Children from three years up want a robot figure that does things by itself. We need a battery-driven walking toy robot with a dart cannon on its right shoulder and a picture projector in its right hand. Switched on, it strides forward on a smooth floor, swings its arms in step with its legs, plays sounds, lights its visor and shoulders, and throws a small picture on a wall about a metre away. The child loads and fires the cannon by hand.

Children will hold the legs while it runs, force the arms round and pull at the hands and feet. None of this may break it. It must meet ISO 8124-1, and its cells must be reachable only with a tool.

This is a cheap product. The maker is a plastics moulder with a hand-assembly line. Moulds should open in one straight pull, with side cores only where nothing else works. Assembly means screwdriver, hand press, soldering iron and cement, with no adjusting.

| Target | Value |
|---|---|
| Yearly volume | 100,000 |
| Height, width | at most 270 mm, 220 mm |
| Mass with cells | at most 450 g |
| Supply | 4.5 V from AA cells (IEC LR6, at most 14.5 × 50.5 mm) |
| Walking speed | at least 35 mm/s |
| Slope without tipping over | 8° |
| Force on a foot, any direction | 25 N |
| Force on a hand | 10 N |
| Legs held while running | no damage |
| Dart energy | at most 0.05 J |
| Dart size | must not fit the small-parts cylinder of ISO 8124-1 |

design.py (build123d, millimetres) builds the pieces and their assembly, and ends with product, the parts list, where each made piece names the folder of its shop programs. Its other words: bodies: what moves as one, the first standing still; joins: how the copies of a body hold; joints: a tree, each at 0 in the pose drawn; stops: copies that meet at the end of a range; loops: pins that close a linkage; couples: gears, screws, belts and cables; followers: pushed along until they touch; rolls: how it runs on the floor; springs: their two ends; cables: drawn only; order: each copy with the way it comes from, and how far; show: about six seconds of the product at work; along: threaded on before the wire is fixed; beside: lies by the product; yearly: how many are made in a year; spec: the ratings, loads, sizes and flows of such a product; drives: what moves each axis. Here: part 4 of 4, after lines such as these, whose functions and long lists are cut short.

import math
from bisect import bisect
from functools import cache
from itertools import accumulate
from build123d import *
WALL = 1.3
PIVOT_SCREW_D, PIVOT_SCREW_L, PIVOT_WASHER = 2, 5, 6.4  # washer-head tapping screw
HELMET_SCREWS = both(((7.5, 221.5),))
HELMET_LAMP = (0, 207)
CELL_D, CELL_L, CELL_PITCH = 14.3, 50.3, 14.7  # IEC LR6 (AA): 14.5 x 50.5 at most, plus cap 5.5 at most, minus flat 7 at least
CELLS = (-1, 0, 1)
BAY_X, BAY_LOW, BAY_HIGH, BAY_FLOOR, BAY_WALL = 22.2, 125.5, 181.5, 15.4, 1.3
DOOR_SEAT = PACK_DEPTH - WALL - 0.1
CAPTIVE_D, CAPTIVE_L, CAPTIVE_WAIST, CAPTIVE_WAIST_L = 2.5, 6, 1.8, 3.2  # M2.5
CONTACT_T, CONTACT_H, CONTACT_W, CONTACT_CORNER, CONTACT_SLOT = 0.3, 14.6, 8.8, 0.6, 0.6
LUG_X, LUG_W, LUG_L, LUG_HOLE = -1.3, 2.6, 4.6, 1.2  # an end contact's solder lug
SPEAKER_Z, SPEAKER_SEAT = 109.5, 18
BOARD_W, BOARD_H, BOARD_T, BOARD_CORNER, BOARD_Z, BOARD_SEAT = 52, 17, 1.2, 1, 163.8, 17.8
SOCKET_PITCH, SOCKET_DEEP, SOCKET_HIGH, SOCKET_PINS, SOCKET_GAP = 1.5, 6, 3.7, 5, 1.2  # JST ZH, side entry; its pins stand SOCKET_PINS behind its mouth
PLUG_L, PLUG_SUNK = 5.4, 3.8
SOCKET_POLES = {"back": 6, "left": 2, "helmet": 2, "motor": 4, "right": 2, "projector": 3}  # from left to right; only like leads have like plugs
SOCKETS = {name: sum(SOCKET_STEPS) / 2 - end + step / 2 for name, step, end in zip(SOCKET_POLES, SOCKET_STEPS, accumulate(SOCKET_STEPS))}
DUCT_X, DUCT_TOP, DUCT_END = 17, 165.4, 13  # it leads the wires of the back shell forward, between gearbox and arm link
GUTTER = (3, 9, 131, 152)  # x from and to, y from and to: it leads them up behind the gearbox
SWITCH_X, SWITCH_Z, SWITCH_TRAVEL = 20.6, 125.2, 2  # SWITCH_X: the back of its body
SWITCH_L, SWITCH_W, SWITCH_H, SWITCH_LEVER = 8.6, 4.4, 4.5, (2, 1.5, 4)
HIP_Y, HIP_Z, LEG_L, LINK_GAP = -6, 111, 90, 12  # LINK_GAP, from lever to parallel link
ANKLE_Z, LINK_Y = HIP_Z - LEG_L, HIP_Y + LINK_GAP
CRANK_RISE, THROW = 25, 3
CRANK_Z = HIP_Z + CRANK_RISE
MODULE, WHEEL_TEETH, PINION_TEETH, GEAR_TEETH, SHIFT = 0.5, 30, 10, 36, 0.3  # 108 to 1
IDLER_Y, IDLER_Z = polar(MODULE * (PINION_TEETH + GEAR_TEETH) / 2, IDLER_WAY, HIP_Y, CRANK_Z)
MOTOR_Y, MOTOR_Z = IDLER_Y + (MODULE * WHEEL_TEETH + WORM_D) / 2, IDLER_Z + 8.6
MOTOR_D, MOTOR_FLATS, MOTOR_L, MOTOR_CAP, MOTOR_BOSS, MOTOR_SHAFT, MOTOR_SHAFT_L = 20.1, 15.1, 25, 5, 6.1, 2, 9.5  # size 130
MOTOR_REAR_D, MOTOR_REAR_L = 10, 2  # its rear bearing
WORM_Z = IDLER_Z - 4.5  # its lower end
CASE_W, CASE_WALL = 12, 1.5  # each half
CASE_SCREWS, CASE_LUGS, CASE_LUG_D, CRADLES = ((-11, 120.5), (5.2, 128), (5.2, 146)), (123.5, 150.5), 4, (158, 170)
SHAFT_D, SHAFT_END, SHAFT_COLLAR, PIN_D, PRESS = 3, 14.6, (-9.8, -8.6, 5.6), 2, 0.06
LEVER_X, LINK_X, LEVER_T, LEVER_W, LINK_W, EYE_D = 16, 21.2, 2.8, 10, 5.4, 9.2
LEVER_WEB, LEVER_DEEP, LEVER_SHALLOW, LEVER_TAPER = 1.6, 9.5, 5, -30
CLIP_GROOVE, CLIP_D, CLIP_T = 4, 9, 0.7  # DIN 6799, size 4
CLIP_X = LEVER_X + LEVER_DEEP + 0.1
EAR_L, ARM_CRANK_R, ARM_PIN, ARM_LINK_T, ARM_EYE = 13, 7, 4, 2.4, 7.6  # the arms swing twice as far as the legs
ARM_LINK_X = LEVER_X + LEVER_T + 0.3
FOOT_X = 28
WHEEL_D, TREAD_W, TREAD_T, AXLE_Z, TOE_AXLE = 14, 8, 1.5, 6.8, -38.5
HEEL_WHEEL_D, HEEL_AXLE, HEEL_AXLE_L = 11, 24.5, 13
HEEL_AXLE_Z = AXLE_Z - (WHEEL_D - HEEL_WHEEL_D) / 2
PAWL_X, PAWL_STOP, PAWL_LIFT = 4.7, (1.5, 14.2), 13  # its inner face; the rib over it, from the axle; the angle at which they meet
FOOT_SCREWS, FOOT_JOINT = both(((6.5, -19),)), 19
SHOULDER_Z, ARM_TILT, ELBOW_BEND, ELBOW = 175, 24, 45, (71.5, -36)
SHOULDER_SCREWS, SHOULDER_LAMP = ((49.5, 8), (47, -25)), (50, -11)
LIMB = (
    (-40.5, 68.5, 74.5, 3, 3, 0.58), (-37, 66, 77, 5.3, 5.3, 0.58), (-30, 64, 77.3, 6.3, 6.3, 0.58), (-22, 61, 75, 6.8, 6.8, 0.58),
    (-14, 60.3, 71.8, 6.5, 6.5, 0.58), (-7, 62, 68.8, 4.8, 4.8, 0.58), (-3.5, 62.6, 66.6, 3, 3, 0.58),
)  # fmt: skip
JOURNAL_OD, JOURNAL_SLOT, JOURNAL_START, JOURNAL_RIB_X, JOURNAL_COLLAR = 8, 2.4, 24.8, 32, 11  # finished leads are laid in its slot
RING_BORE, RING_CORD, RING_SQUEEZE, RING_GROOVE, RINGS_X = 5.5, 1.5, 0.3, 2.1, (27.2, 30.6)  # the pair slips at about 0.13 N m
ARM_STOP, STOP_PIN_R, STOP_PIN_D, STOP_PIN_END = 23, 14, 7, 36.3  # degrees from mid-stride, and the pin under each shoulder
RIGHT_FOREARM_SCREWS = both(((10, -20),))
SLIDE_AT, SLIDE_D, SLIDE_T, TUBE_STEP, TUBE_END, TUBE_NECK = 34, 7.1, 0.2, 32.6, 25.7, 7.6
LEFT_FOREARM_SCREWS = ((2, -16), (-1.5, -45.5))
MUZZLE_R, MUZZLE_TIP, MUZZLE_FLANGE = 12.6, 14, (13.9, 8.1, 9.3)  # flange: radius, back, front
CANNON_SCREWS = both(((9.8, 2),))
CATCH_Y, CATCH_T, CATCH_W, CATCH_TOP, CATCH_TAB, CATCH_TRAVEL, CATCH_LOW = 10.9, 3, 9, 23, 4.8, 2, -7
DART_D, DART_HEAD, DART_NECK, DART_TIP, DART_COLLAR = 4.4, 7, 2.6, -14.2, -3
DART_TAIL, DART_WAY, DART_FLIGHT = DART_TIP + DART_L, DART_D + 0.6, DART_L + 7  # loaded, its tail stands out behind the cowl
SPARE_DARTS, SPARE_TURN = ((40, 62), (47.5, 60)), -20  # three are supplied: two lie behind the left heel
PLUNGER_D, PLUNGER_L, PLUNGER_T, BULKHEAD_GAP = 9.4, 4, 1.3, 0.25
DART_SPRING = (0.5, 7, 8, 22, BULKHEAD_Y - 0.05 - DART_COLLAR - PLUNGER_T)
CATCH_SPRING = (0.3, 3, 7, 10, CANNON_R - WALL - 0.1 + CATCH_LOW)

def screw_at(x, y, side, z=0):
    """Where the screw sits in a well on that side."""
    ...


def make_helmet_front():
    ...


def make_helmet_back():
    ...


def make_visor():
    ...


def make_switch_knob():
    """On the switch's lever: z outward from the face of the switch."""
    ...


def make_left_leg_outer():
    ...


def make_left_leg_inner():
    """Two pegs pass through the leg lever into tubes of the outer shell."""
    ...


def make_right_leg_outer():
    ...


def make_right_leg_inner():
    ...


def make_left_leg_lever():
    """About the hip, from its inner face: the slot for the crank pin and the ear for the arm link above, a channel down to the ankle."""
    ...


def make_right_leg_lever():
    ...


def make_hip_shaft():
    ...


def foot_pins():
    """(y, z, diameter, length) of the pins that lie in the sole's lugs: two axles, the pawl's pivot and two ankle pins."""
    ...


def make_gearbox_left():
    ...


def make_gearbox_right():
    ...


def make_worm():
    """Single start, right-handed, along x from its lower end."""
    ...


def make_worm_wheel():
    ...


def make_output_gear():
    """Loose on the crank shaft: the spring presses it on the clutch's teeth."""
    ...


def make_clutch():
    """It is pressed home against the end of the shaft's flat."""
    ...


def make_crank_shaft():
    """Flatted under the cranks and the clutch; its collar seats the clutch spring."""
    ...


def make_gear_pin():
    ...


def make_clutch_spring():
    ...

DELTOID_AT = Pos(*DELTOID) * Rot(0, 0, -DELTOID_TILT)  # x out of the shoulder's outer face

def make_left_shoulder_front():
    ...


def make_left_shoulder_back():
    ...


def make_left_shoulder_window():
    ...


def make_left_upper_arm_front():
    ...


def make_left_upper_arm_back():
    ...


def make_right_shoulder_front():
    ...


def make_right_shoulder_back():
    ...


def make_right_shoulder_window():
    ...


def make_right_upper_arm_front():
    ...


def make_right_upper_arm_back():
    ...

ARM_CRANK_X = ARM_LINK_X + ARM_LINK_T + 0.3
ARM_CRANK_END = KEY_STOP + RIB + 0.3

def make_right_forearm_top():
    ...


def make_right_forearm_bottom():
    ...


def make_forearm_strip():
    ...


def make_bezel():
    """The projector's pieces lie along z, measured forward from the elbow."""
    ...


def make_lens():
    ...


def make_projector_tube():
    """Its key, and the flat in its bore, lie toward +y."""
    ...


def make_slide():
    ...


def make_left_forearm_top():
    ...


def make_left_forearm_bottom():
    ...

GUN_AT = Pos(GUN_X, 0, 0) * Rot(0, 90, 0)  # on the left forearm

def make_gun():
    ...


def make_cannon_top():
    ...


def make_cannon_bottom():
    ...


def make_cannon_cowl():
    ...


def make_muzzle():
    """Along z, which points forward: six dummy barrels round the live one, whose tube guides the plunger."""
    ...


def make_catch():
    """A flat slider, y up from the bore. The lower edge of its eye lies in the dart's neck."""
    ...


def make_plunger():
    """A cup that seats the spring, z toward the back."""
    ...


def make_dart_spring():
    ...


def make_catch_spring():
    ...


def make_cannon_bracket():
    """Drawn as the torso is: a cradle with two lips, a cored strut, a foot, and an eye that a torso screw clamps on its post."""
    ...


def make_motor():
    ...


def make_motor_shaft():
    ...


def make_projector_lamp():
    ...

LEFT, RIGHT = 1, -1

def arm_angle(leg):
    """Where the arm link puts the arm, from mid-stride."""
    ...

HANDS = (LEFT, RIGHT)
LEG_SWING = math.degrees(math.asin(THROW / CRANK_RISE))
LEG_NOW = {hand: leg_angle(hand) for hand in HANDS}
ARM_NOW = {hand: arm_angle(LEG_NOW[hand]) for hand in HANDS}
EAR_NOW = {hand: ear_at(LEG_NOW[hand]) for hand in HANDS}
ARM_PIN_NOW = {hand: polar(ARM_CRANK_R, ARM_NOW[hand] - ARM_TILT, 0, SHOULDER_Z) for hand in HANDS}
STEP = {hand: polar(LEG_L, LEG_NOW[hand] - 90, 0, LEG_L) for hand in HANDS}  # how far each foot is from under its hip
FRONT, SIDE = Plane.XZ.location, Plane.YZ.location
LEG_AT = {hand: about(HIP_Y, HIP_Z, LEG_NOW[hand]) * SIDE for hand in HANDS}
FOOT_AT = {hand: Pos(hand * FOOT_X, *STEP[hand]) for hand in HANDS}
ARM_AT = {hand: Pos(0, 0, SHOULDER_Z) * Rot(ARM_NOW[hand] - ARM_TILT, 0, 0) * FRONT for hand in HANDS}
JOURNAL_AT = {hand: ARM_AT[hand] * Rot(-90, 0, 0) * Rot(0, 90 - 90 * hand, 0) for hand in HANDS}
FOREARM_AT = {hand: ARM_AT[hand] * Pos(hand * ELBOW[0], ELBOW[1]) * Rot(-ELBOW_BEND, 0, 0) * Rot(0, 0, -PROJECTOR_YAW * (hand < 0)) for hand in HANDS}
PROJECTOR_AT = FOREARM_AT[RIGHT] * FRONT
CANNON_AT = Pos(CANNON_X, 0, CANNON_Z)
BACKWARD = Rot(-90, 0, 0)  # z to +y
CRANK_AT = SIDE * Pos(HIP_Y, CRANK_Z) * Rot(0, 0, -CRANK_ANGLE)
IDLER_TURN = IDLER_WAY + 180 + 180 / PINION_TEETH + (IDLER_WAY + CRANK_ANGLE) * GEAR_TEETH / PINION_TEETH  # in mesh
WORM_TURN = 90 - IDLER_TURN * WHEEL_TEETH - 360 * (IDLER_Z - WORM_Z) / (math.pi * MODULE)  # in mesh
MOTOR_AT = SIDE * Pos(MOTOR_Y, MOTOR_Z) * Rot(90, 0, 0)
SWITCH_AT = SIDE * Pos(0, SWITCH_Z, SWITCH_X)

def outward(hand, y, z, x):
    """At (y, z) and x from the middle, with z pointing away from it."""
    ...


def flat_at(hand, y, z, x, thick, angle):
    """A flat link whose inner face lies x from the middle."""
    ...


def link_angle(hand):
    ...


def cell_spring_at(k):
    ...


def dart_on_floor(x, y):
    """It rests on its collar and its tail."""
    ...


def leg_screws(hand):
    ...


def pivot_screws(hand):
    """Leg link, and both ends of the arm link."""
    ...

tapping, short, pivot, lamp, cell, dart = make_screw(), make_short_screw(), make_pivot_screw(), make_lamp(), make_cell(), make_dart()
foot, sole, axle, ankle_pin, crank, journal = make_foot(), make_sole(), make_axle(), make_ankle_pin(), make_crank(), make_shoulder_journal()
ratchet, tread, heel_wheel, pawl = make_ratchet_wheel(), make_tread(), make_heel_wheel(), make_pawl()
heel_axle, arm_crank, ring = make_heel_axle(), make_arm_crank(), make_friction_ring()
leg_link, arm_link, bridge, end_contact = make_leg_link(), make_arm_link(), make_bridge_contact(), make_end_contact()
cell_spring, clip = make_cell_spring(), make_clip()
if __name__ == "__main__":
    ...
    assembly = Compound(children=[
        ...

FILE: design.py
        SWITCH_AT * Pos(-SWITCH_TRAVEL / 2, 0, SWITCH_H + 0.1) * make_switch_knob(),  # Switch knob-1
        FRONT * make_helmet_front(),  # Helmet front-1
        FRONT * make_helmet_back(),  # Helmet back-1
        FRONT * make_visor(),  # Visor-1
        *[FRONT * screw_at(x, y, -1) * tapping for x, y in HELMET_SCREWS],  # Helmet screw
        FRONT * Pos(*HELMET_LAMP, -1) * lamp,  # Helmet lamp-1
        SIDE * make_gearbox_left(),  # Gearbox left-1
        SIDE * make_gearbox_right(),  # Gearbox right-1
        *[SIDE * screw_at(y, z, 1) * tapping for y, z in CASE_SCREWS],  # Gearbox screw
        MOTOR_AT * make_motor(),  # Motor-1
        MOTOR_AT * make_motor_shaft(),  # Motor shaft-1
        Pos(0, MOTOR_Y, WORM_Z) * Rot(0, 0, WORM_TURN) * Rot(0, -90, 0) * make_worm(),  # Worm-1
        SIDE * Pos(IDLER_Y, IDLER_Z) * Rot(0, 0, IDLER_TURN) * make_worm_wheel(),  # Worm wheel-1
        SIDE * Pos(IDLER_Y, IDLER_Z) * make_gear_pin(),  # Gear pin-1
        CRANK_AT * make_crank_shaft(),  # Crank shaft-1
        CRANK_AT * make_output_gear(),  # Output gear-1
        CRANK_AT * make_clutch(),  # Clutch-1
        CRANK_AT * Pos(0, 0, SHAFT_COLLAR[1]) * make_clutch_spring(),  # Clutch spring-1
        *[CRANK_AT * Rot(90 - 90 * hand, 0, 0) * crank for hand in HANDS],  # Crank
        SIDE * Pos(HIP_Y, HIP_Z) * make_hip_shaft(),  # Hip shaft-1
        *[outward(hand, HIP_Y, HIP_Z, CLIP_X) * Rot(0, 0, -90) * clip for hand in HANDS],  # Hip clip
        LEG_AT[LEFT] * make_left_leg_outer(),  # Left leg outer-1
        LEG_AT[LEFT] * make_left_leg_inner(),  # Left leg inner-1
        LEG_AT[RIGHT] * make_right_leg_outer(),  # Right leg outer-1
        LEG_AT[RIGHT] * make_right_leg_inner(),  # Right leg inner-1
        *[place * tapping for hand in HANDS for place in leg_screws(hand)],  # Leg screw
        LEG_AT[LEFT] * Pos(HIP_Y, HIP_Z, LEVER_X) * make_left_leg_lever(),  # Left leg lever-1
        LEG_AT[RIGHT] * Pos(HIP_Y, HIP_Z, -LEVER_X) * make_right_leg_lever(),  # Right leg lever-1
        *[flat_at(hand, LINK_Y, HIP_Z, LINK_X, LEVER_T, LEG_NOW[hand]) * leg_link for hand in HANDS],  # Leg link
        *[place * pivot for hand in HANDS for place in pivot_screws(hand)],  # Pivot screw
        *[FOOT_AT[hand] * foot for hand in HANDS],  # Foot
        *[FOOT_AT[hand] * sole for hand in HANDS],  # Sole
        *[FOOT_AT[hand] * screw_at(x, y, -1, FOOT_JOINT) * tapping for hand in HANDS for x, y in FOOT_SCREWS],  # Foot screw
        *[FOOT_AT[hand] * SIDE * Pos(y, z) * axle for hand in HANDS for y, z, *_ in foot_pins()[0:3:2]],  # Axle
        *[FOOT_AT[hand] * SIDE * Pos(HEEL_AXLE, HEEL_AXLE_Z) * heel_axle for hand in HANDS],  # Heel axle
        *[FOOT_AT[hand] * SIDE * Pos(y, z) * ankle_pin for hand in HANDS for y, z, *_ in foot_pins()[3:]],  # Ankle pin
        *[FOOT_AT[hand] * SIDE * Pos(TOE_AXLE, AXLE_Z) * ratchet for hand in HANDS],  # Ratchet wheel
        *[FOOT_AT[hand] * SIDE * Pos(TOE_AXLE, AXLE_Z) * tread for hand in HANDS],  # Tread
        *[FOOT_AT[hand] * SIDE * Pos(HEEL_AXLE, HEEL_AXLE_Z) * heel_wheel for hand in HANDS],  # Heel wheel
        *[FOOT_AT[hand] * SIDE * Pos(*foot_pins()[2][:2], PAWL_X) * pawl for hand in HANDS],  # Pawl
        *[JOURNAL_AT[hand] * Rot(90 - 90 * hand, 0, 0) * journal for hand in HANDS],  # Shoulder journal
        *[JOURNAL_AT[hand] * Pos(x, 0, 0) * Rot(0, 90, 0) * ring for hand in HANDS for x in RINGS_X],  # Friction ring
        *[JOURNAL_AT[hand] * arm_crank for hand in HANDS],  # Arm crank
        *[flat_at(hand, *EAR_NOW[hand], ARM_LINK_X, ARM_LINK_T, link_angle(hand)) * arm_link for hand in HANDS],  # Arm link
        ARM_AT[LEFT] * make_left_shoulder_front(),  # Left shoulder front-1
        ARM_AT[LEFT] * make_left_shoulder_back(),  # Left shoulder back-1
        ARM_AT[LEFT] * make_left_shoulder_window(),  # Left shoulder window-1
        ARM_AT[LEFT] * make_left_upper_arm_front(),  # Left upper arm front-1
        ARM_AT[LEFT] * make_left_upper_arm_back(),  # Left upper arm back-1
        ARM_AT[RIGHT] * make_right_shoulder_front(),  # Right shoulder front-1
        ARM_AT[RIGHT] * make_right_shoulder_back(),  # Right shoulder back-1
        ARM_AT[RIGHT] * make_right_shoulder_window(),  # Right shoulder window-1
        ARM_AT[RIGHT] * make_right_upper_arm_front(),  # Right upper arm front-1
        ARM_AT[RIGHT] * make_right_upper_arm_back(),  # Right upper arm back-1
        *[ARM_AT[hand] * screw_at(hand * x, y, -1) * tapping for hand in HANDS for x, y in SHOULDER_SCREWS],  # Shoulder screw
        *[ARM_AT[hand] * Pos(hand * SHOULDER_LAMP[0], SHOULDER_LAMP[1], -1) * lamp for hand in HANDS],  # Shoulder lamp
        FOREARM_AT[LEFT] * make_left_forearm_top(),  # Left forearm top-1
        FOREARM_AT[LEFT] * make_left_forearm_bottom(),  # Left forearm bottom-1
        FOREARM_AT[LEFT] * GUN_AT * make_gun(),  # Gun-1
        FOREARM_AT[RIGHT] * make_right_forearm_top(),  # Right forearm top-1
        FOREARM_AT[RIGHT] * make_right_forearm_bottom(),  # Right forearm bottom-1
        FOREARM_AT[RIGHT] * make_forearm_strip(),  # Forearm strip-1
        *[FOREARM_AT[hand] * screw_at(x, y, -1) * tapping for hand, spots in zip(HANDS, (LEFT_FOREARM_SCREWS, RIGHT_FOREARM_SCREWS)) for x, y in spots],  # Forearm screw
        PROJECTOR_AT * make_bezel(),  # Bezel-1
        PROJECTOR_AT * make_lens(),  # Lens-1
        PROJECTOR_AT * make_projector_tube(),  # Projector tube-1
        PROJECTOR_AT * Pos(0, 0, SLIDE_AT) * make_slide(),  # Slide-1
        PROJECTOR_AT * Pos(0, 0, TUBE_END - 1) * make_projector_lamp(),  # Projector lamp-1
        FRONT * make_cannon_bracket(),  # Cannon bracket-1
        CANNON_AT * make_cannon_top(),  # Cannon top-1
        CANNON_AT * make_cannon_bottom(),  # Cannon bottom-1
        CANNON_AT * BACKWARD * make_cannon_cowl(),  # Cannon cowl-1
        CANNON_AT * FRONT * make_muzzle(),  # Muzzle-1
        *[CANNON_AT * screw_at(x, y, -1) * tapping for x, y in CANNON_SCREWS],  # Cannon screw
        CANNON_AT * Pos(0, CATCH_Y + CATCH_T) * FRONT * make_catch(),  # Catch-1
        CANNON_AT * Pos(0, CATCH_Y + CATCH_T / 2, CATCH_LOW - CATCH_SPRING[4]) * make_catch_spring(),  # Catch spring-1
        CANNON_AT * Pos(0, DART_COLLAR) * BACKWARD * make_plunger(),  # Plunger-1
        CANNON_AT * Pos(0, DART_COLLAR + PLUNGER_T) * BACKWARD * make_dart_spring(),  # Dart spring-1
        *[place * dart for place in (CANNON_AT, *(dart_on_floor(x, y) for x, y in SPARE_DARTS))],  # Dart
    ])  # fmt: skip


# ---------------------------------------------------------------- the product
WHITE, BLACK, CHARCOAL, SILVER, SMOKED = "#e8e6f0 plastic", "#151515 plastic", "#2c2a2a plastic", "silver paint", "#1b1415 plastic"
NATURAL, NICKEL = "#f1ede0 plastic", "nickel"
POM, WIRE = "acetal (POM)", "cold-heading steel C10C"
MADE = {
    ("ABS", WHITE): (
        "Torso back", "Torso front", "Battery door", "Helmet front", "Helmet back", "Left leg outer", "Left leg inner", "Right leg outer",
        "Right leg inner", "Foot", "Sole", "Left shoulder front", "Left shoulder back", "Right shoulder front", "Right shoulder back",
        "Left forearm top", "Left forearm bottom", "Right forearm top", "Right forearm bottom", "Cannon bracket", "Gearbox left",
        "Gearbox right",
    ),
    ("PA6-GF30", WHITE): ("Left leg lever", "Right leg lever", "Leg link"),
    ("ABS", SILVER): ("Breastplate", "Pod face", "Left upper arm front", "Left upper arm back", "Right upper arm front", "Right upper arm back"),
    ("ABS", BLACK): ("Gun", "Cannon top", "Cannon bottom", "Muzzle", "Projector tube"),
    ("ABS", CHARCOAL): ("Bezel", "Forearm strip"),
    ("ABS", "#8d898c plastic"): ("Cannon cowl",),
    ("ABS", "#d81e1a plastic"): ("Switch knob",),
    ("PC", SMOKED): ("Visor", "Chest window", "Left shoulder window", "Right shoulder window"),
    ("acrylic", "#8a3f30 plastic"): ("Lens",),
    ("PET", "clear"): ("Slide",),
    (POM, NATURAL): ("Worm", "Output gear", "Clutch", "Crank", "Shoulder journal", "Arm crank", "Arm link", "Pawl", "Plunger"),
    (POM, BLACK): ("Ratchet wheel", "Heel wheel", "Catch"),
    ("PA6", NATURAL): ("Worm wheel",),
    ("PP", BLACK): ("Dart",),
    ("TPE", "black rubber"): ("Tread",),
    (WIRE, NICKEL): ("Gear pin", "Crank shaft", "Hip shaft", "Axle", "Heel axle", "Ankle pin"),
    ("spring steel", "steel"): ("Clutch spring", "Dart spring", "Catch spring"),
    ("spring steel", NICKEL): ("Cell spring",),
    ("steel DC01", NICKEL): ("Bridge contact", "End contact"),
    ("FR4", "green plastic"): ("Sound board",),
}  # fmt: skip
MOTOR, SPEAKER = "small brushed DC motor 130, 6 V, 11500 rpm, knurled shaft", "small loudspeaker 28 x 5, 8 ohm, 0.5 W"
SWITCH = "slide switch SPDT 8.6 x 4.4 with solder lugs, 2 mm travel, 0.1 A 12 V"
PIECES = {name: {"folder": name.lower().replace(" ", "_"), "material": material, "finish": finish} for (material, finish), names in MADE.items() for name in names}
PIECES |= {f"{place} screw": {"bought": "TAPPING 2.3x8"} for place in ("Torso", "Helmet", "Gearbox", "Leg", "Foot", "Shoulder", "Forearm", "Cannon")}
PIECES |= {
    "Board screw": {"bought": "TAPPING 2.3x6"},
    "Pivot screw": {
        "bought": "washer-head tapping screw 2 x 5", "material": "steel", "finish": NICKEL, "grams": 0.3,
        "threads": [{"male": True, "d": PIVOT_SCREW_D, "pitch": -0.8, "from": [0, 0, 0], "to": [0, 0, -PIVOT_SCREW_L]}],
    },
    "Door screw": {
        "bought": "captive pan-head screw M2.5 x 6, waisted", "material": "steel", "finish": NICKEL, "grams": 0.4,
        "threads": [{"male": True, "d": CAPTIVE_D, "pitch": 0.45, "from": [0, 0, -CAPTIVE_WAIST_L], "to": [0, 0, -CAPTIVE_L]}],
    },
    "Door screw retainer": {"bought": "nylon retaining washer for M2.5", "material": "PA6", "finish": NATURAL, "grams": 0.01, "flexible": True},
    "Door nut": {"bought": f"ISO4032 M{CAPTIVE_D}"},
    "Hip clip": {"bought": f"DIN6799 {CLIP_GROOVE}"},
    "Cell": {"bought": "CELL AA", "grams": 23},  # alkaline
    "Friction ring": {"bought": f"ORING {RING_BORE}x{RING_CORD}"},  # NBR, 70 Shore, fitted dry
    "Helmet lamp": {"bought": "LED 3"},
    "Shoulder lamp": {"bought": "LED 3"},
    "Projector lamp": {"bought": "LED 5"},
    "Motor": {"bought": MOTOR, "material": "steel", "finish": "zinc steel", "grams": 16.6},
    "Motor shaft": {"bought": MOTOR, "material": "steel", "finish": "steel", "grams": 0.3},
    "Speaker basket": {"bought": SPEAKER, "material": "zinc steel", "finish": "zinc steel", "grams": 5.2},
    "Speaker cone": {"bought": SPEAKER, "material": "paper or polyester film", "finish": "black", "grams": 0.16, "flexible": True},
    "Speaker gasket": {"bought": SPEAKER, "material": "grey board", "finish": "grey", "grams": 0.08},
    "Speaker terminals": {"bought": SPEAKER, "material": "epoxy board with solder pads", "finish": "green", "grams": 0.03},
    "Switch": {"bought": SWITCH, "material": "steel", "finish": NICKEL, "grams": 0.4},
    "Switch lever": {"bought": SWITCH, "material": POM, "finish": "black plastic", "grams": 0.05},
}  # fmt: skip
for name, lead_name in (("Lamp", "helmet"), ("Projector", "projector"), ("Motor", "motor"), ("Supply", "back")):
    poles = SOCKET_POLES[lead_name]
    for half, sold_as in (("socket", f"JST S{poles}B-ZR header"), ("plug", f"JST ZHR-{poles} plug")):
        PIECES[f"{name} {half}"] = {"bought": f"{sold_as}, 1 A 50 V", "material": "PA6", "finish": NATURAL, "grams": round(0.025 * (poles + 1), 2)}

X, Y, Z = [1, 0, 0], [0, 1, 0], [0, 0, 1]
AHEAD, DOWN = [0, -1, 0], [0, 0, -1]
SIDES = {LEFT: "left", RIGHT: "right"}


def copies(name, *numbers):
    return [f"{name}-{n}" for n in numbers]


def own(hand, name, each=1):
    """The copies of a piece on one side, where each side has so many."""
    return copies(name, *(k + 1 + each * (hand == RIGHT) for k in range(each)))


def handed(hand, *names):
    return [f"{SIDES[hand].title()} {name}-1" for name in names]


def spot(place, *point):
    return [round(v, 2) for v in (place * Pos(*point)).position]


def way(place, *direction):
    return [round(v, 4) for v in (place * Pos(*direction)).position - place.position]


def hinge(name, on, moves, x, y, z, **more):
    return {"name": name, "type": "hinge", "on": on, "moves": moves, "at": [round(v, 3) for v in (x, y, z)], "axis": X, **more}


def put(names, source=None, travel=40, **more):
    return {"put": [names] if isinstance(names, str) else names, **({"from": source, "travel": travel} if source else {}), **more}


def group(name, *steps):
    return {"group": name, "steps": list(steps)}


BODIES = {
    "torso": ["Torso back-1"],
    "rotor": ["Motor shaft-1", "Worm-1"],
    "worm wheel": ["Worm wheel-1"],
    "crank": ["Crank shaft-1", "Output gear-1", "Clutch-1", "Clutch spring-1", "Crank-1", "Crank-2"],
    "switch": ["Switch lever-1", "Switch knob-1"],
    "catch": ["Catch-1"],
    "plunger": ["Plunger-1"],
    "dart": ["Dart-1"],
}
CONNECTORS = [(f"{name} socket-{k}", f"{name} plug-{k}") for name, count in (("Lamp", 3), ("Projector", 1), ("Motor", 1), ("Supply", 1)) for k in range(1, count + 1)]
SPRUNG_CONTACTS = {"End contact-1": "Cell spring-1", "Bridge contact-2": "Cell spring-2", "Bridge contact-1": "Cell spring-3"}
JOINS = [
    *(join for socket, plug in CONNECTORS for join in ([socket, "Sound board-1", "solder"], [plug, socket, "press"])),
    *([spring, plate, "solder"] for plate, spring in SPRUNG_CONTACTS.items()),
    ["Door nut-1", "Torso back-1", "press"],
    *([name, "Torso front-1", "glue"] for name in ("Breastplate-1", "Chest window-1", "Pod face-1")),
    *([name, "Torso back-1", "glue"] for name in ("Speaker basket-1", "Switch-1", *copies("Bridge contact", 1, 2), *copies("End contact", 1, 2))),
    ["Visor-1", "Helmet front-1", "glue"],
    ["Helmet lamp-1", "Helmet back-1", "glue"],
    ["Switch knob-1", "Switch lever-1", "press"],
    ["Worm-1", "Motor shaft-1", "press"],
    *([name, "Crank shaft-1", "press"] for name in ("Clutch-1", "Crank-1", "Crank-2")),
    ["Gun-1", "Left forearm top-1", "glue"],
    ["Forearm strip-1", "Right forearm top-1", "glue"],
    *([name, "Projector tube-1", "glue"] for name in ("Slide-1", "Projector lamp-1", "Bezel-1")),
    *([name, "Cannon bottom-1", "glue"] for name in ("Cannon cowl-1", "Cannon bracket-1")),
]
JOINTS = [
    hinge("crank", "torso", "crank", 0, HIP_Y, CRANK_Z),
    hinge("worm wheel", "torso", "worm wheel", 0, IDLER_Y, IDLER_Z),
    hinge("motor", "torso", "rotor", 0, MOTOR_Y, MOTOR_Z, axis=Z),
    {"name": "switch", "type": "slide", "on": "torso", "moves": "switch", "at": spot(SWITCH_AT, 0, 0, SWITCH_H), "axis": Y, "range": [0, SWITCH_TRAVEL], "holds_by": ["Switch-1", "Switch lever-1"]},
    {"name": "trigger", "type": "slide", "on": "torso", "moves": "catch", "at": spot(CANNON_AT, 0, CATCH_Y + CATCH_T / 2, 0), "axis": DOWN, "range": [0, CATCH_TRAVEL]},
    {"name": "dart", "type": "slide", "on": "torso", "moves": "dart", "at": spot(CANNON_AT, 0, 0, 0), "axis": AHEAD, "range": [0, DART_FLIGHT], "after": {"trigger": CATCH_TRAVEL}, "comes_out": True},
    {"name": "plunger", "type": "slide", "on": "torso", "moves": "plunger", "at": spot(CANNON_AT, 0, DART_COLLAR, 0), "axis": AHEAD, "range": [0, MUZZLE_TIP - 1 - WALL + DART_COLLAR]},
]
LOOPS, WHEELS = [], []
STOPS = [{"joint": "trigger", "at": at, "between": ["Catch-1", half]} for at, half in ((0, "Cannon top-1"), (CATCH_TRAVEL, "Cannon bottom-1"))]
FOLLOWERS = [{"joint": "plunger", "between": ["Plunger-1", "Dart-1"], "toward": 1}]
for hand, s in SIDES.items():
    (toe_axle, pawl_axle), (heel_axle,), pivots, (step_y, step_z) = own(hand, "Axle", 2), own(hand, "Heel axle"), own(hand, "Pivot screw", 3), STEP[hand]
    ratchet_wheel, rubber, rear_wheel, click = (own(hand, name)[0] for name in ("Ratchet wheel", "Tread", "Heel wheel", "Pawl"))
    BODIES |= {
        f"{s} leg": [*handed(hand, "leg outer", "leg inner", "leg lever"), *own(hand, "Leg screw", 2), pivots[1]],
        f"{s} link": own(hand, "Leg link"),
        f"{s} foot": [*own(hand, "Sole"), *own(hand, "Foot"), *own(hand, "Foot screw", 2), *own(hand, "Ankle pin", 2)],
        f"{s} toe wheel": [toe_axle, ratchet_wheel, rubber],
        f"{s} heel wheel": [heel_axle, rear_wheel],
        f"{s} pawl": [pawl_axle, click],
        f"{s} arm link": own(hand, "Arm link"),
        f"{s} arm crank": [*own(hand, "Arm crank"), pivots[2]],
        f"{s} arm": [
            *handed(hand, "shoulder front", "shoulder back", "shoulder window", "upper arm front", "upper arm back", "forearm top", "forearm bottom"),
            *own(hand, "Shoulder journal"), *own(hand, "Shoulder lamp"), *own(hand, "Shoulder screw", 2), *own(hand, "Forearm screw", 2), *own(hand, "Friction ring", 2),
            *(["Gun-1"] if hand == LEFT else ["Forearm strip-1", "Bezel-1", "Lens-1", "Projector tube-1", "Slide-1", "Projector lamp-1"]),
        ],
    }  # fmt: skip
    JOINS += [[ratchet_wheel, toe_axle, "press"], [rubber, ratchet_wheel, "press"], [rear_wheel, heel_axle, "press"], [click, pawl_axle, "press"]]
    JOINS += [[*handed(hand, "shoulder window", "shoulder front"), "glue"], [*own(hand, "Shoulder lamp"), *handed(hand, "shoulder back"), "glue"]]
    JOINS += [[*handed(hand, "upper arm back", other), "glue"] for other in ("upper arm front", "shoulder back")]
    JOINS += [[*handed(hand, "upper arm front", "forearm top"), "glue"], [*own(hand, "Arm link"), *handed(hand, "leg lever"), "snap"]]
    slip = [round(end * ARM_STOP - ARM_NOW[hand], 1) for end in (-1, 1)]
    ends = -LEG_SWING - 0.1, LEG_SWING + 0.1
    swing, arm_swing = [round(end - LEG_NOW[hand], 1) for end in ends], [round(arm_angle(end) - ARM_NOW[hand], 1) for end in ends]
    JOINTS += [
        hinge(f"{s} hip", "torso", f"{s} leg", hand * (LEVER_X + LEVER_DEEP / 2), HIP_Y, HIP_Z, range=swing),
        hinge(f"{s} ankle", f"{s} leg", f"{s} foot", hand * FOOT_X, HIP_Y + step_y, ANKLE_Z + step_z, range=[-swing[1], -swing[0]]),
        hinge(f"{s} link", "torso", f"{s} link", hand * (LINK_X + LEVER_T / 2), LINK_Y, HIP_Z, range=swing),
        hinge(f"{s} shoulder", "torso", f"{s} arm crank", hand * JOURNAL_RIB_X, 0, SHOULDER_Z, range=arm_swing),
        hinge(f"{s} arm slip", f"{s} arm crank", f"{s} arm", hand * RINGS_X[1], 0, SHOULDER_Z, range=slip, holds_by=[own(hand, "Friction ring", 2)[0], *own(hand, "Arm crank")]),
        hinge(f"{s} arm link", f"{s} leg", f"{s} arm link", hand * (ARM_LINK_X + ARM_LINK_T / 2), *EAR_NOW[hand]),
        *(hinge(f"{s} {name}", f"{s} foot", f"{s} {name}", hand * FOOT_X, y + step_y, z + step_z) for name, (y, z, *_) in zip(("toe wheel", "heel wheel", "pawl"), foot_pins())),
    ]
    JOINTS[-1]["range"] = [-PAWL_LIFT, 1]
    STOPS += [{"joint": f"{s} arm slip", "at": at, "between": [*handed(hand, f"shoulder {half}"), f"Torso {half}-1"]} for at, half in zip(slip, ("front", "back"))]
    STOPS += [{"joint": f"{s} pawl", "at": -PAWL_LIFT, "between": [click, *own(hand, "Foot")]}]
    LOOPS += [
        {"between": [f"{s} leg", "crank"], "type": "slot", "at": spot(CRANK_AT, 0, hand * THROW, hand * (LEVER_X + LEVER_T / 2)), "axis": X, "along": way(LEG_AT[hand], 0, 1, 0)},
        {"between": [f"{s} link", f"{s} foot"], "at": [hand * (LINK_X + LEVER_T / 2), LINK_Y + step_y, ANKLE_Z + step_z], "axis": X},
        {"between": [f"{s} arm link", f"{s} arm crank"], "at": [hand * (ARM_LINK_X + ARM_LINK_T / 2), *ARM_PIN_NOW[hand]], "axis": X},
    ]
    FOLLOWERS.append({"joint": f"{s} pawl", "between": [click, ratchet_wheel], "toward": 1})
    WHEELS += [[f"{s} toe wheel", rubber], [f"{s} heel wheel", rear_wheel]]


def leg_steps(hand):
    s, out, inward = SIDES[hand], [hand, 0, 0], [-hand, 0, 0]
    (toe_axle, pawl_axle), heel_axle, ankle_pins = own(hand, "Axle", 2), own(hand, "Heel axle"), own(hand, "Ankle pin", 2)
    return [
        group(f"{s} toe wheel", put(own(hand, "Ratchet wheel")), put(own(hand, "Tread"), X, 15), put(toe_axle, [-1, 0, 0], 25)),
        group(f"{s} heel wheel", put(own(hand, "Heel wheel")), put(heel_axle, [-1, 0, 0], 25)),
        group(f"{s} pawl", put(own(hand, "Pawl")), put(pawl_axle, X, 25)),
        group(f"{s} lever", put(handed(hand, "leg lever")), put(ankle_pins[0], out, 30), put(own(hand, "Pivot screw", 3)[1], out, 10)),
        group(f"{s} link", put(own(hand, "Leg link")), put(ankle_pins[1], out, 30)),
        group(
            f"{s} leg",
            put(own(hand, "Sole")),
            *(put(f"@{s} {name}", Z, 25) for name in ("toe wheel", "heel wheel", "pawl", "link", "lever")),
            put(own(hand, "Foot"), path=[[0, 0, 12], way(LEG_AT[hand], 1.8 + 1.8 * hand, 130, -5 * hand)]),
            put(own(hand, "Foot screw", 2), DOWN, 25),
            put(handed(hand, "leg inner"), inward, 30),
            put(handed(hand, "leg outer"), out, 30),
            put(own(hand, "Leg screw", 2), inward, 25),
        ),
    ]


def arm_steps(hand):
    """Each lamp comes on its plugged lead, which is laid in the open upper arm and in the journal's slot. Rings and crank pass over the plugs."""
    s, inward = SIDES[hand], [-hand, 0, 0]
    front, back, up, down = (way(place, 0, 0, k) for place in (ARM_AT[hand], FOREARM_AT[hand]) for k in (1, -1))
    forward, rearward = way(PROJECTOR_AT, 0, 0, 1), way(PROJECTOR_AT, 0, 0, -1)
    projector = group(
        "projector", put("Projector tube-1"), put("Slide-1", forward, 15), put("Projector lamp-1", rearward, 15), put("Lens-1", forward, 10), put("Bezel-1", forward, 15)
    )
    return [
        *([projector] if hand == RIGHT else []),
        group(f"{s} upper arm", put(handed(hand, "upper arm back")), put(handed(hand, "upper arm front"), front, 20)),
        group(f"{s} shoulder front", put(handed(hand, "shoulder front")), put(handed(hand, "shoulder window"), back, 25)),
        group(
            f"{s} arm",
            put(handed(hand, "forearm top")),
            put(f"@{s} upper arm", path=[way(FOREARM_AT[hand], 0, 0, -4), way(ARM_AT[hand], -8 * hand, 12, -30)]),
            *([put("@projector", down, 35)] if hand == RIGHT else []),
            put(handed(hand, "forearm bottom"), down, 30),
            put(own(hand, "Forearm screw", 2), down, 25),
            put("Gun-1", way(FOREARM_AT[hand], 1, 0, 0), 20) if hand == LEFT else put("Forearm strip-1", up, 10),
            put(handed(hand, "shoulder back"), back, 30),
            put(own(hand, "Shoulder lamp"), front, 25),
            put(own(hand, "Shoulder journal"), front, 25),
            put(f"@{s} shoulder front", front, 30),
            put(own(hand, "Shoulder screw", 2), back, 25),
            *(put(ring, inward, 12) for ring in own(hand, "Friction ring", 2)[::-1]),
            put(own(hand, "Arm crank"), inward, 15),
            put(own(hand, "Arm link"), inward, 10),
            put(own(hand, "Pivot screw", 3)[2], inward, 10),
        ),
    ]


ORDER = [
    group("motor", put(["Motor-1", "Motor shaft-1"]), put("Worm-1", DOWN, 12)),
    group("crank shaft", put("Crank shaft-1"), *(put(name, X, 28) for name in ("Clutch spring-1", "Output gear-1", "Clutch-1"))),
    *(step for hand in HANDS for step in leg_steps(hand) + arm_steps(hand)),
    group(
        "works",
        put("Gearbox right-1"),
        *(put(name, X, 32) for name in ("@motor", "Gear pin-1", "Worm wheel-1", "@crank shaft", "Gearbox left-1")),
        put(copies("Gearbox screw", 1, 2, 3), X, 20),
        *(put(own(hand, "Crank"), [hand, 0, 0], 10) for hand in HANDS),
        put("Hip shaft-1", X, 50),
        *(
            step
            for hand, s in SIDES.items()
            for step in (put(f"@{s} leg", [hand, 0, 0], 30), put(own(hand, "Hip clip"), Z, 10), put(own(hand, "Pivot screw", 3)[0], [hand, 0, 0], 12))
        ),
    ),
    group("helmet front", put("Helmet front-1"), put("Visor-1", Y, 25)),
    group("helmet", put("Helmet back-1"), put("Helmet lamp-1", AHEAD, 10), put("@helmet front", AHEAD, 15), put(copies("Helmet screw", 1, 2), Y, 25)),
    group("muzzle", put("Muzzle-1"), put("Plunger-1", Y, 12), put("Dart spring-1", Y, 12)),
    group(
        "cannon",
        put("Cannon bottom-1"),
        put("Catch spring-1", Z, 20),
        put("Catch-1", Z, 20),
        put("@muzzle", Z, 30),
        put("Cannon top-1", Z, 30),
        put(copies("Cannon screw", 1, 2), DOWN, 20),
        put("Cannon cowl-1", Y, 20),
    ),
    group(
        "torso front",
        put("Torso front-1"),
        put(["Breastplate-1", "Pod face-1"], AHEAD, 25),
        put("Chest window-1", Y, 35),
        put("Cannon bracket-1", Y, 20),
    ),
    group("switch", put(["Switch-1", "Switch lever-1"]), put("Switch knob-1", X, 8)),
    group("board", put("Sound board-1"), put([socket for socket, _ in CONNECTORS], AHEAD, 10)),
    *(group(plate, put(plate), put(spring, way(cell_spring_at(k), 0, 0, 1), 8)) for k, (plate, spring) in zip(CELLS, SPRUNG_CONTACTS.items())),
    put("Torso back-1"),
    put("Door nut-1", AHEAD, 50),
    *(put(name, Y, 25) for name in (*(f"@{plate}" for plate in SPRUNG_CONTACTS), "End contact-2")),
    put([f"Speaker {part}-1" for part in ("basket", "cone", "gasket", "terminals")], AHEAD, 30),
    *(put(name, AHEAD, 70) for name in ("@switch", "@works", "@left arm", "@right arm", "@helmet", "@board")),
    put(copies("Board screw", 1, 2), AHEAD, 20),
    put([plug for _, plug in CONNECTORS], path=[[0, 0, PLUG_SUNK + 1], [0, -20, 0]]),  # with the front still open
    put("@torso front", AHEAD, 70),
    put(copies("Torso screw", 1, 2, 3, 4, 5), Y, 35),
    put("@cannon", Z, 30),
    put("Dart-1", AHEAD, DART_FLIGHT, aside={"Catch-1": [0, 0, -CATCH_TRAVEL]}),
    put(copies("Cell", 1, 2, 3), Y, 20),
    put("Door screw retainer-1", Y, 8),  # the screw is wound through it once, and then keeps it on its waist
    put("Battery door-1", turn={"at": [-BAY_X, DOOR_SEAT + WALL / 2, BAY_LOW], "axis": Z, "angle": 15}, path=[[2.8, 0.7, 0], [0, 15, 0]]),
    put("Door screw-1", Y, 12),
    put(copies("Dart", 2, 3), Z, 10),
]  # fmt: skip

# One rail: three AA cells, 4.5 V, 0.4 A walking and 0.9 A as the motor starts, through Q3 against reversed cells, a 0.75 A resettable
# fuse and Q2, which stops everything. The slide switch carries only Q2's gate current. The sound board's sockets:
#   J1, 6 poles: cells, switch and speaker, which both PWM outputs of the sound chip drive through a bridge, Q4 to Q7;
#   J2 and J5, shoulder lamps, and J3, helmet lamp, 2 poles each and alike: flashed by the chip through Q1;
#   J4, 4 poles: motor, through a 0.25 A resettable fuse of its own, which trips at 0.5 A: walking draws 0.2 A, a stall 0.6 to 0.8;
#   J6, 3 poles: projector lamp, steady. Each lamp has its resistor.
WIRE_D = 0.8  # 30 AWG, stranded
LEADS = {  # socket, and its pins for the red wire and the black
    "battery": ("back", 5, 6), "speaker": ("back", 4, 3), "switch": ("back", 1, 2), "motor": ("motor", 4, 1), "projector": ("projector", 1, 3),
    "left": ("left", 2, 1), "helmet": ("helmet", 2, 1), "right": ("right", 2, 1),
}  # fmt: skip
POLES = {1: "red rubber", -1: "black rubber"}


def on(body, place, *points):
    return [(body, Vector(spot(place, *point))) for point in points]


def fixed(*points):
    return on("torso", Pos(), *points)


def pin_x(name, pole):
    socket, red, black = LEADS[name]
    return SOCKETS[socket] + ((red if pole > 0 else black) - (SOCKET_POLES[socket] + 1) / 2) * SOCKET_PITCH


PLUG_Y, PLUG_Z = -BOARD_SEAT - BOARD_T - SOCKET_HIGH / 2, BOARD_Z + BOARD_H / 2 + PLUG_L - PLUG_SUNK


def lead(name, pole, route):
    """A wire straight up out of its plug, and on through the route's points."""
    course = fixed(*((pin_x(name, pole), PLUG_Y, PLUG_Z + rise) for rise in (-1.5, 0.2))) + route
    through = []
    for k, (body, point) in enumerate(course):
        before, after = course[max(k - 1, 0)][1], course[min(k + 1, len(course) - 1)][1]
        heading = sum((step.normalized() for step in (point - before, after - point) if step.length), Vector()).normalized()
        through.append([body, [round(v, 2) for v in point], [round(v, 3) for v in heading]])
    return {"d": WIRE_D, "finish": POLES[pole], "through": through}


def through_duct(name, pole, column, row):
    """Over the board's top edge, down behind it, and back through the duct."""
    top, x, z = pin_x(name, pole), CASE_W + 1.2 + 1.1 * column, DUCT_TOP - 3.1 + 1.6 * row
    return fixed((top, PLUG_Y + 2.9, PLUG_Z + 2.9), (top, PLUG_Y + 5.8, PLUG_Z - 0.5), (x, -DUCT_END - 3 + 0.9 * row, z + 2.4), (x, 0.5 - DUCT_END, z), (x, 3 - DUCT_END, z), (x, 5, z), (x, 8, z))


def through_gutter(name, pole, column, row, lane):
    x, y, z = GUTTER[0] + 1 + lane, BAY_FLOOR - BAY_WALL - 1, DUCT_TOP - 3.1 + 1.6 * row
    turn = (CASE_W - 1 - 1.5 * row, 10.5 + 1.1 * column, z - 0.6)
    return through_duct(name, pole, column, row) + fixed(turn, (x, y, GUTTER[3] + 2), (x, y, GUTTER[2] - 1))


def through_journal(hand, pole, level):
    """From the torso along the journal's slot into the shoulder."""
    y, z = 0.55 * pole * hand, 0.55 * level
    inside = fixed((hand * (15.6 - y), -10, SHOULDER_Z + 2 + 2 * z), (hand * (16.6 - y), -3.5, SHOULDER_Z + 0.5 + z))
    return inside + on(f"{SIDES[hand]} arm", ARM_AT[hand], *((hand * x, z, -y) for x in (ARM_CRANK_X, JOURNAL_START + 1, ARM_CRANK_END - 1.5, ARM_CRANK_END)))


def shoulder_lamp_route(hand, pole):
    (x, y), near = SHOULDER_LAMP, pole * hand
    turn = ((x - 2.8, -3, -1), (x - 5.5, y + 3.5, -3.5)) if near < 0 else ((x + 1, -1, -1.5), (x + 6, y + 4.5, -3.5))
    points = (*turn, (x + 4.2 * near, y, -4.5), (x + 1.25 * near, y, -4.5))
    over_board = fixed((hand * 13.4 + 0.5 * pole * hand, PLUG_Y + 3.6 - 0.5 * pole * hand, PLUG_Z + 4.3))
    return over_board + through_journal(hand, pole, 1) + on(f"{SIDES[hand]} arm", ARM_AT[hand], *((hand * u, v, w) for u, v, w in points))

def projector_route(pole):
    neck = [spot(DELTOID_AT, x, 0, 0) for x in (-5, 2)]
    down_the_arm = [(51, -4.5), *(point[:2] for point in neck), (66, -15), (69.5, -26), (ELBOW[0], ELBOW[1]), (ELBOW[0], LIMB[0][0] - 1)]
    arm = on("right arm", ARM_AT[RIGHT], *((-x, y, 0.55 * pole + 1.5 * (x < 52)) for x, y in down_the_arm))
    over_board = fixed((pin_x("projector", pole) + 0.3, PLUG_Y + 3, PLUG_Z + 2.7))
    return over_board + through_journal(RIGHT, pole, -1) + arm + on("right arm", PROJECTOR_AT, *((1.25 * pole, y, z) for y, z in ((-5 + pole, 10), (0, TUBE_END - 9), (0, TUBE_END - 4.5))))


def over_gearbox(name, pole):
    x = pin_x(name, pole)
    return fixed((x, PLUG_Y + 2, PLUG_Z + 3.3), (x, PLUG_Y + 6.8, OVER_MOTOR - 0.5))


OVER_MOTOR = MOTOR_Z + MOTOR_L + MOTOR_REAR_L + 0.65
MOTOR_TAGS = {pole: (-1, MOTOR_Y - pole * 0.33 * MOTOR_D, OVER_MOTOR - 0.1) for pole in POLES}
LUG_Y = BAY_FLOOR + LUG_W / 2 - LUG_L
ROUTES = {
    ("battery", 1): through_duct("battery", 1, 2, 1) + fixed((13.6, 11, 164), (11.6, 12.8, 167.5), (13.5, 12.6, 175), (CELL_PITCH - LUG_X, LUG_Y, BAY_HIGH - CONTACT_T)),
    ("battery", -1): through_gutter("battery", -1, 1, 1, 0) + fixed((0, 12.2, 127.8), (-9, 12.2, 128.8), (-14, 12.2, 128.7), (LUG_X - CELL_PITCH, LUG_Y, BAY_LOW + CONTACT_T)),
    ("speaker", 1): through_gutter("speaker", 1, 0, 1, 1) + fixed((2.5, 13.2, 123), (-1.35, SPEAKER_SEAT - 3.9, SPEAKER_Z + 8.9)),
    ("speaker", -1): through_gutter("speaker", -1, 2, 0, 2) + fixed((4.5, 13.2, 123), (1.35, SPEAKER_SEAT - 3.9, SPEAKER_Z + 8.9)),
    ("motor", 1): over_gearbox("motor", 1) + fixed(MOTOR_TAGS[1]),
    ("motor", -1): over_gearbox("motor", -1) + fixed((-6.5, -6.5, OVER_MOTOR), (-5.5, -1, OVER_MOTOR), (-3.8, 2.3, OVER_MOTOR), MOTOR_TAGS[-1]),
}
for pole in POLES:
    half = 0.5 * pole
    ROUTES |= {
        ("switch", pole): through_gutter("switch", pole, 0.5 - half, 0, 3.5 + half) + fixed(
            (8.5 + half, 13, 121), (13, 12.6 - half, 116.9), (19, 10.5 - half, 117), (21.8 + half, 5.5, 117.3), (SWITCH_X + 1.6, 1 - pole, SWITCH_Z - SWITCH_W / 2 - 2.7)
        ),
        ("helmet", pole): over_gearbox("helmet", pole) + fixed(
            (2.6 + half, -8, OVER_MOTOR), (2 + half, -2.8, OVER_MOTOR + 0.1), (1.5 + half, 0.7, 184.5),
            (3 * pole, 1, 194), (6 * pole, 4, 203), (4.2 * pole, 4.5, HELMET_LAMP[1]), (1.25 * pole, 4.5, HELMET_LAMP[1]),
        ),
        ("projector", pole): projector_route(pole),
        **{(s, pole): shoulder_lamp_route(hand, pole) for hand, s in SIDES.items()},
    }  # fmt: skip
CABLES = [lead(*name, route) for name, route in ROUTES.items()]

REDUCTION, STRIDE, STRIDES = WHEEL_TEETH * GEAR_TEETH / PINION_TEETH, 4 * LEG_L * THROW / CRANK_RISE, 4

product = {
    "name": "Walking toy robot with shoulder cannon",
    "yearly": 100000,
    "pieces": PIECES,
    "bodies": BODIES,
    "joins": JOINS,
    "joints": JOINTS,
    "loops": LOOPS,
    "couples": [
        {"follows": "worm wheel", "drive": "motor", "ratio": -1 / WHEEL_TEETH, "between": ["Worm wheel-1", "Worm-1"]},
        {"follows": "crank", "drive": "worm wheel", "ratio": -PINION_TEETH / GEAR_TEETH, "between": ["Output gear-1", "Worm wheel-1"]},
    ],
    "followers": FOLLOWERS,
    "stops": STOPS,
    "springs": [
        {"copy": "Dart spring-1", "from": ["torso", spot(CANNON_AT, 0, DART_COLLAR + PLUNGER_T + DART_SPRING[4], 0)], "to": ["plunger", spot(CANNON_AT, 0, DART_COLLAR + PLUNGER_T, 0)]},
        {"copy": "Catch spring-1", "from": ["torso", spot(CANNON_AT, 0, CATCH_Y + CATCH_T / 2, CATCH_LOW - CATCH_SPRING[4])], "to": ["catch", spot(CANNON_AT, 0, CATCH_Y + CATCH_T / 2, CATCH_LOW)]},
    ],
    "drives": [{"joint": "motor", "by": ["Motor-1", "Motor shaft-1"], "rated": 0.0007, "peak": 0.003, "speed": 45000}],  # at 4.5 V; walking asks 0.0003, and the crank then turns at 70 rpm
    "beside": copies("Dart", 2, 3),
    "rolls": {"along": AHEAD, "wheels": WHEELS},
    "cables": CABLES,
    "order": ORDER,
    "show": [
        {"move": {"switch": SWITCH_TRAVEL}, "seconds": 0.4},
        {"light": True, "seconds": 0.3},
        {"move": {"motor": STRIDES * 360 * REDUCTION, "roll": STRIDES * STRIDE}, "seconds": 3.5, "steady": True},
        {"move": {"trigger": CATCH_TRAVEL}, "seconds": 0.5},
        {"move": {"dart": DART_FLIGHT}, "seconds": 0.4},
        {"move": {"trigger": 0, "switch": 0}, "seconds": 0.5},
    ],
    "spec": {"size": [190, None, 240], "grams": 360, "volts": 4.5},  # the mass, with three cells, is an estimate
}
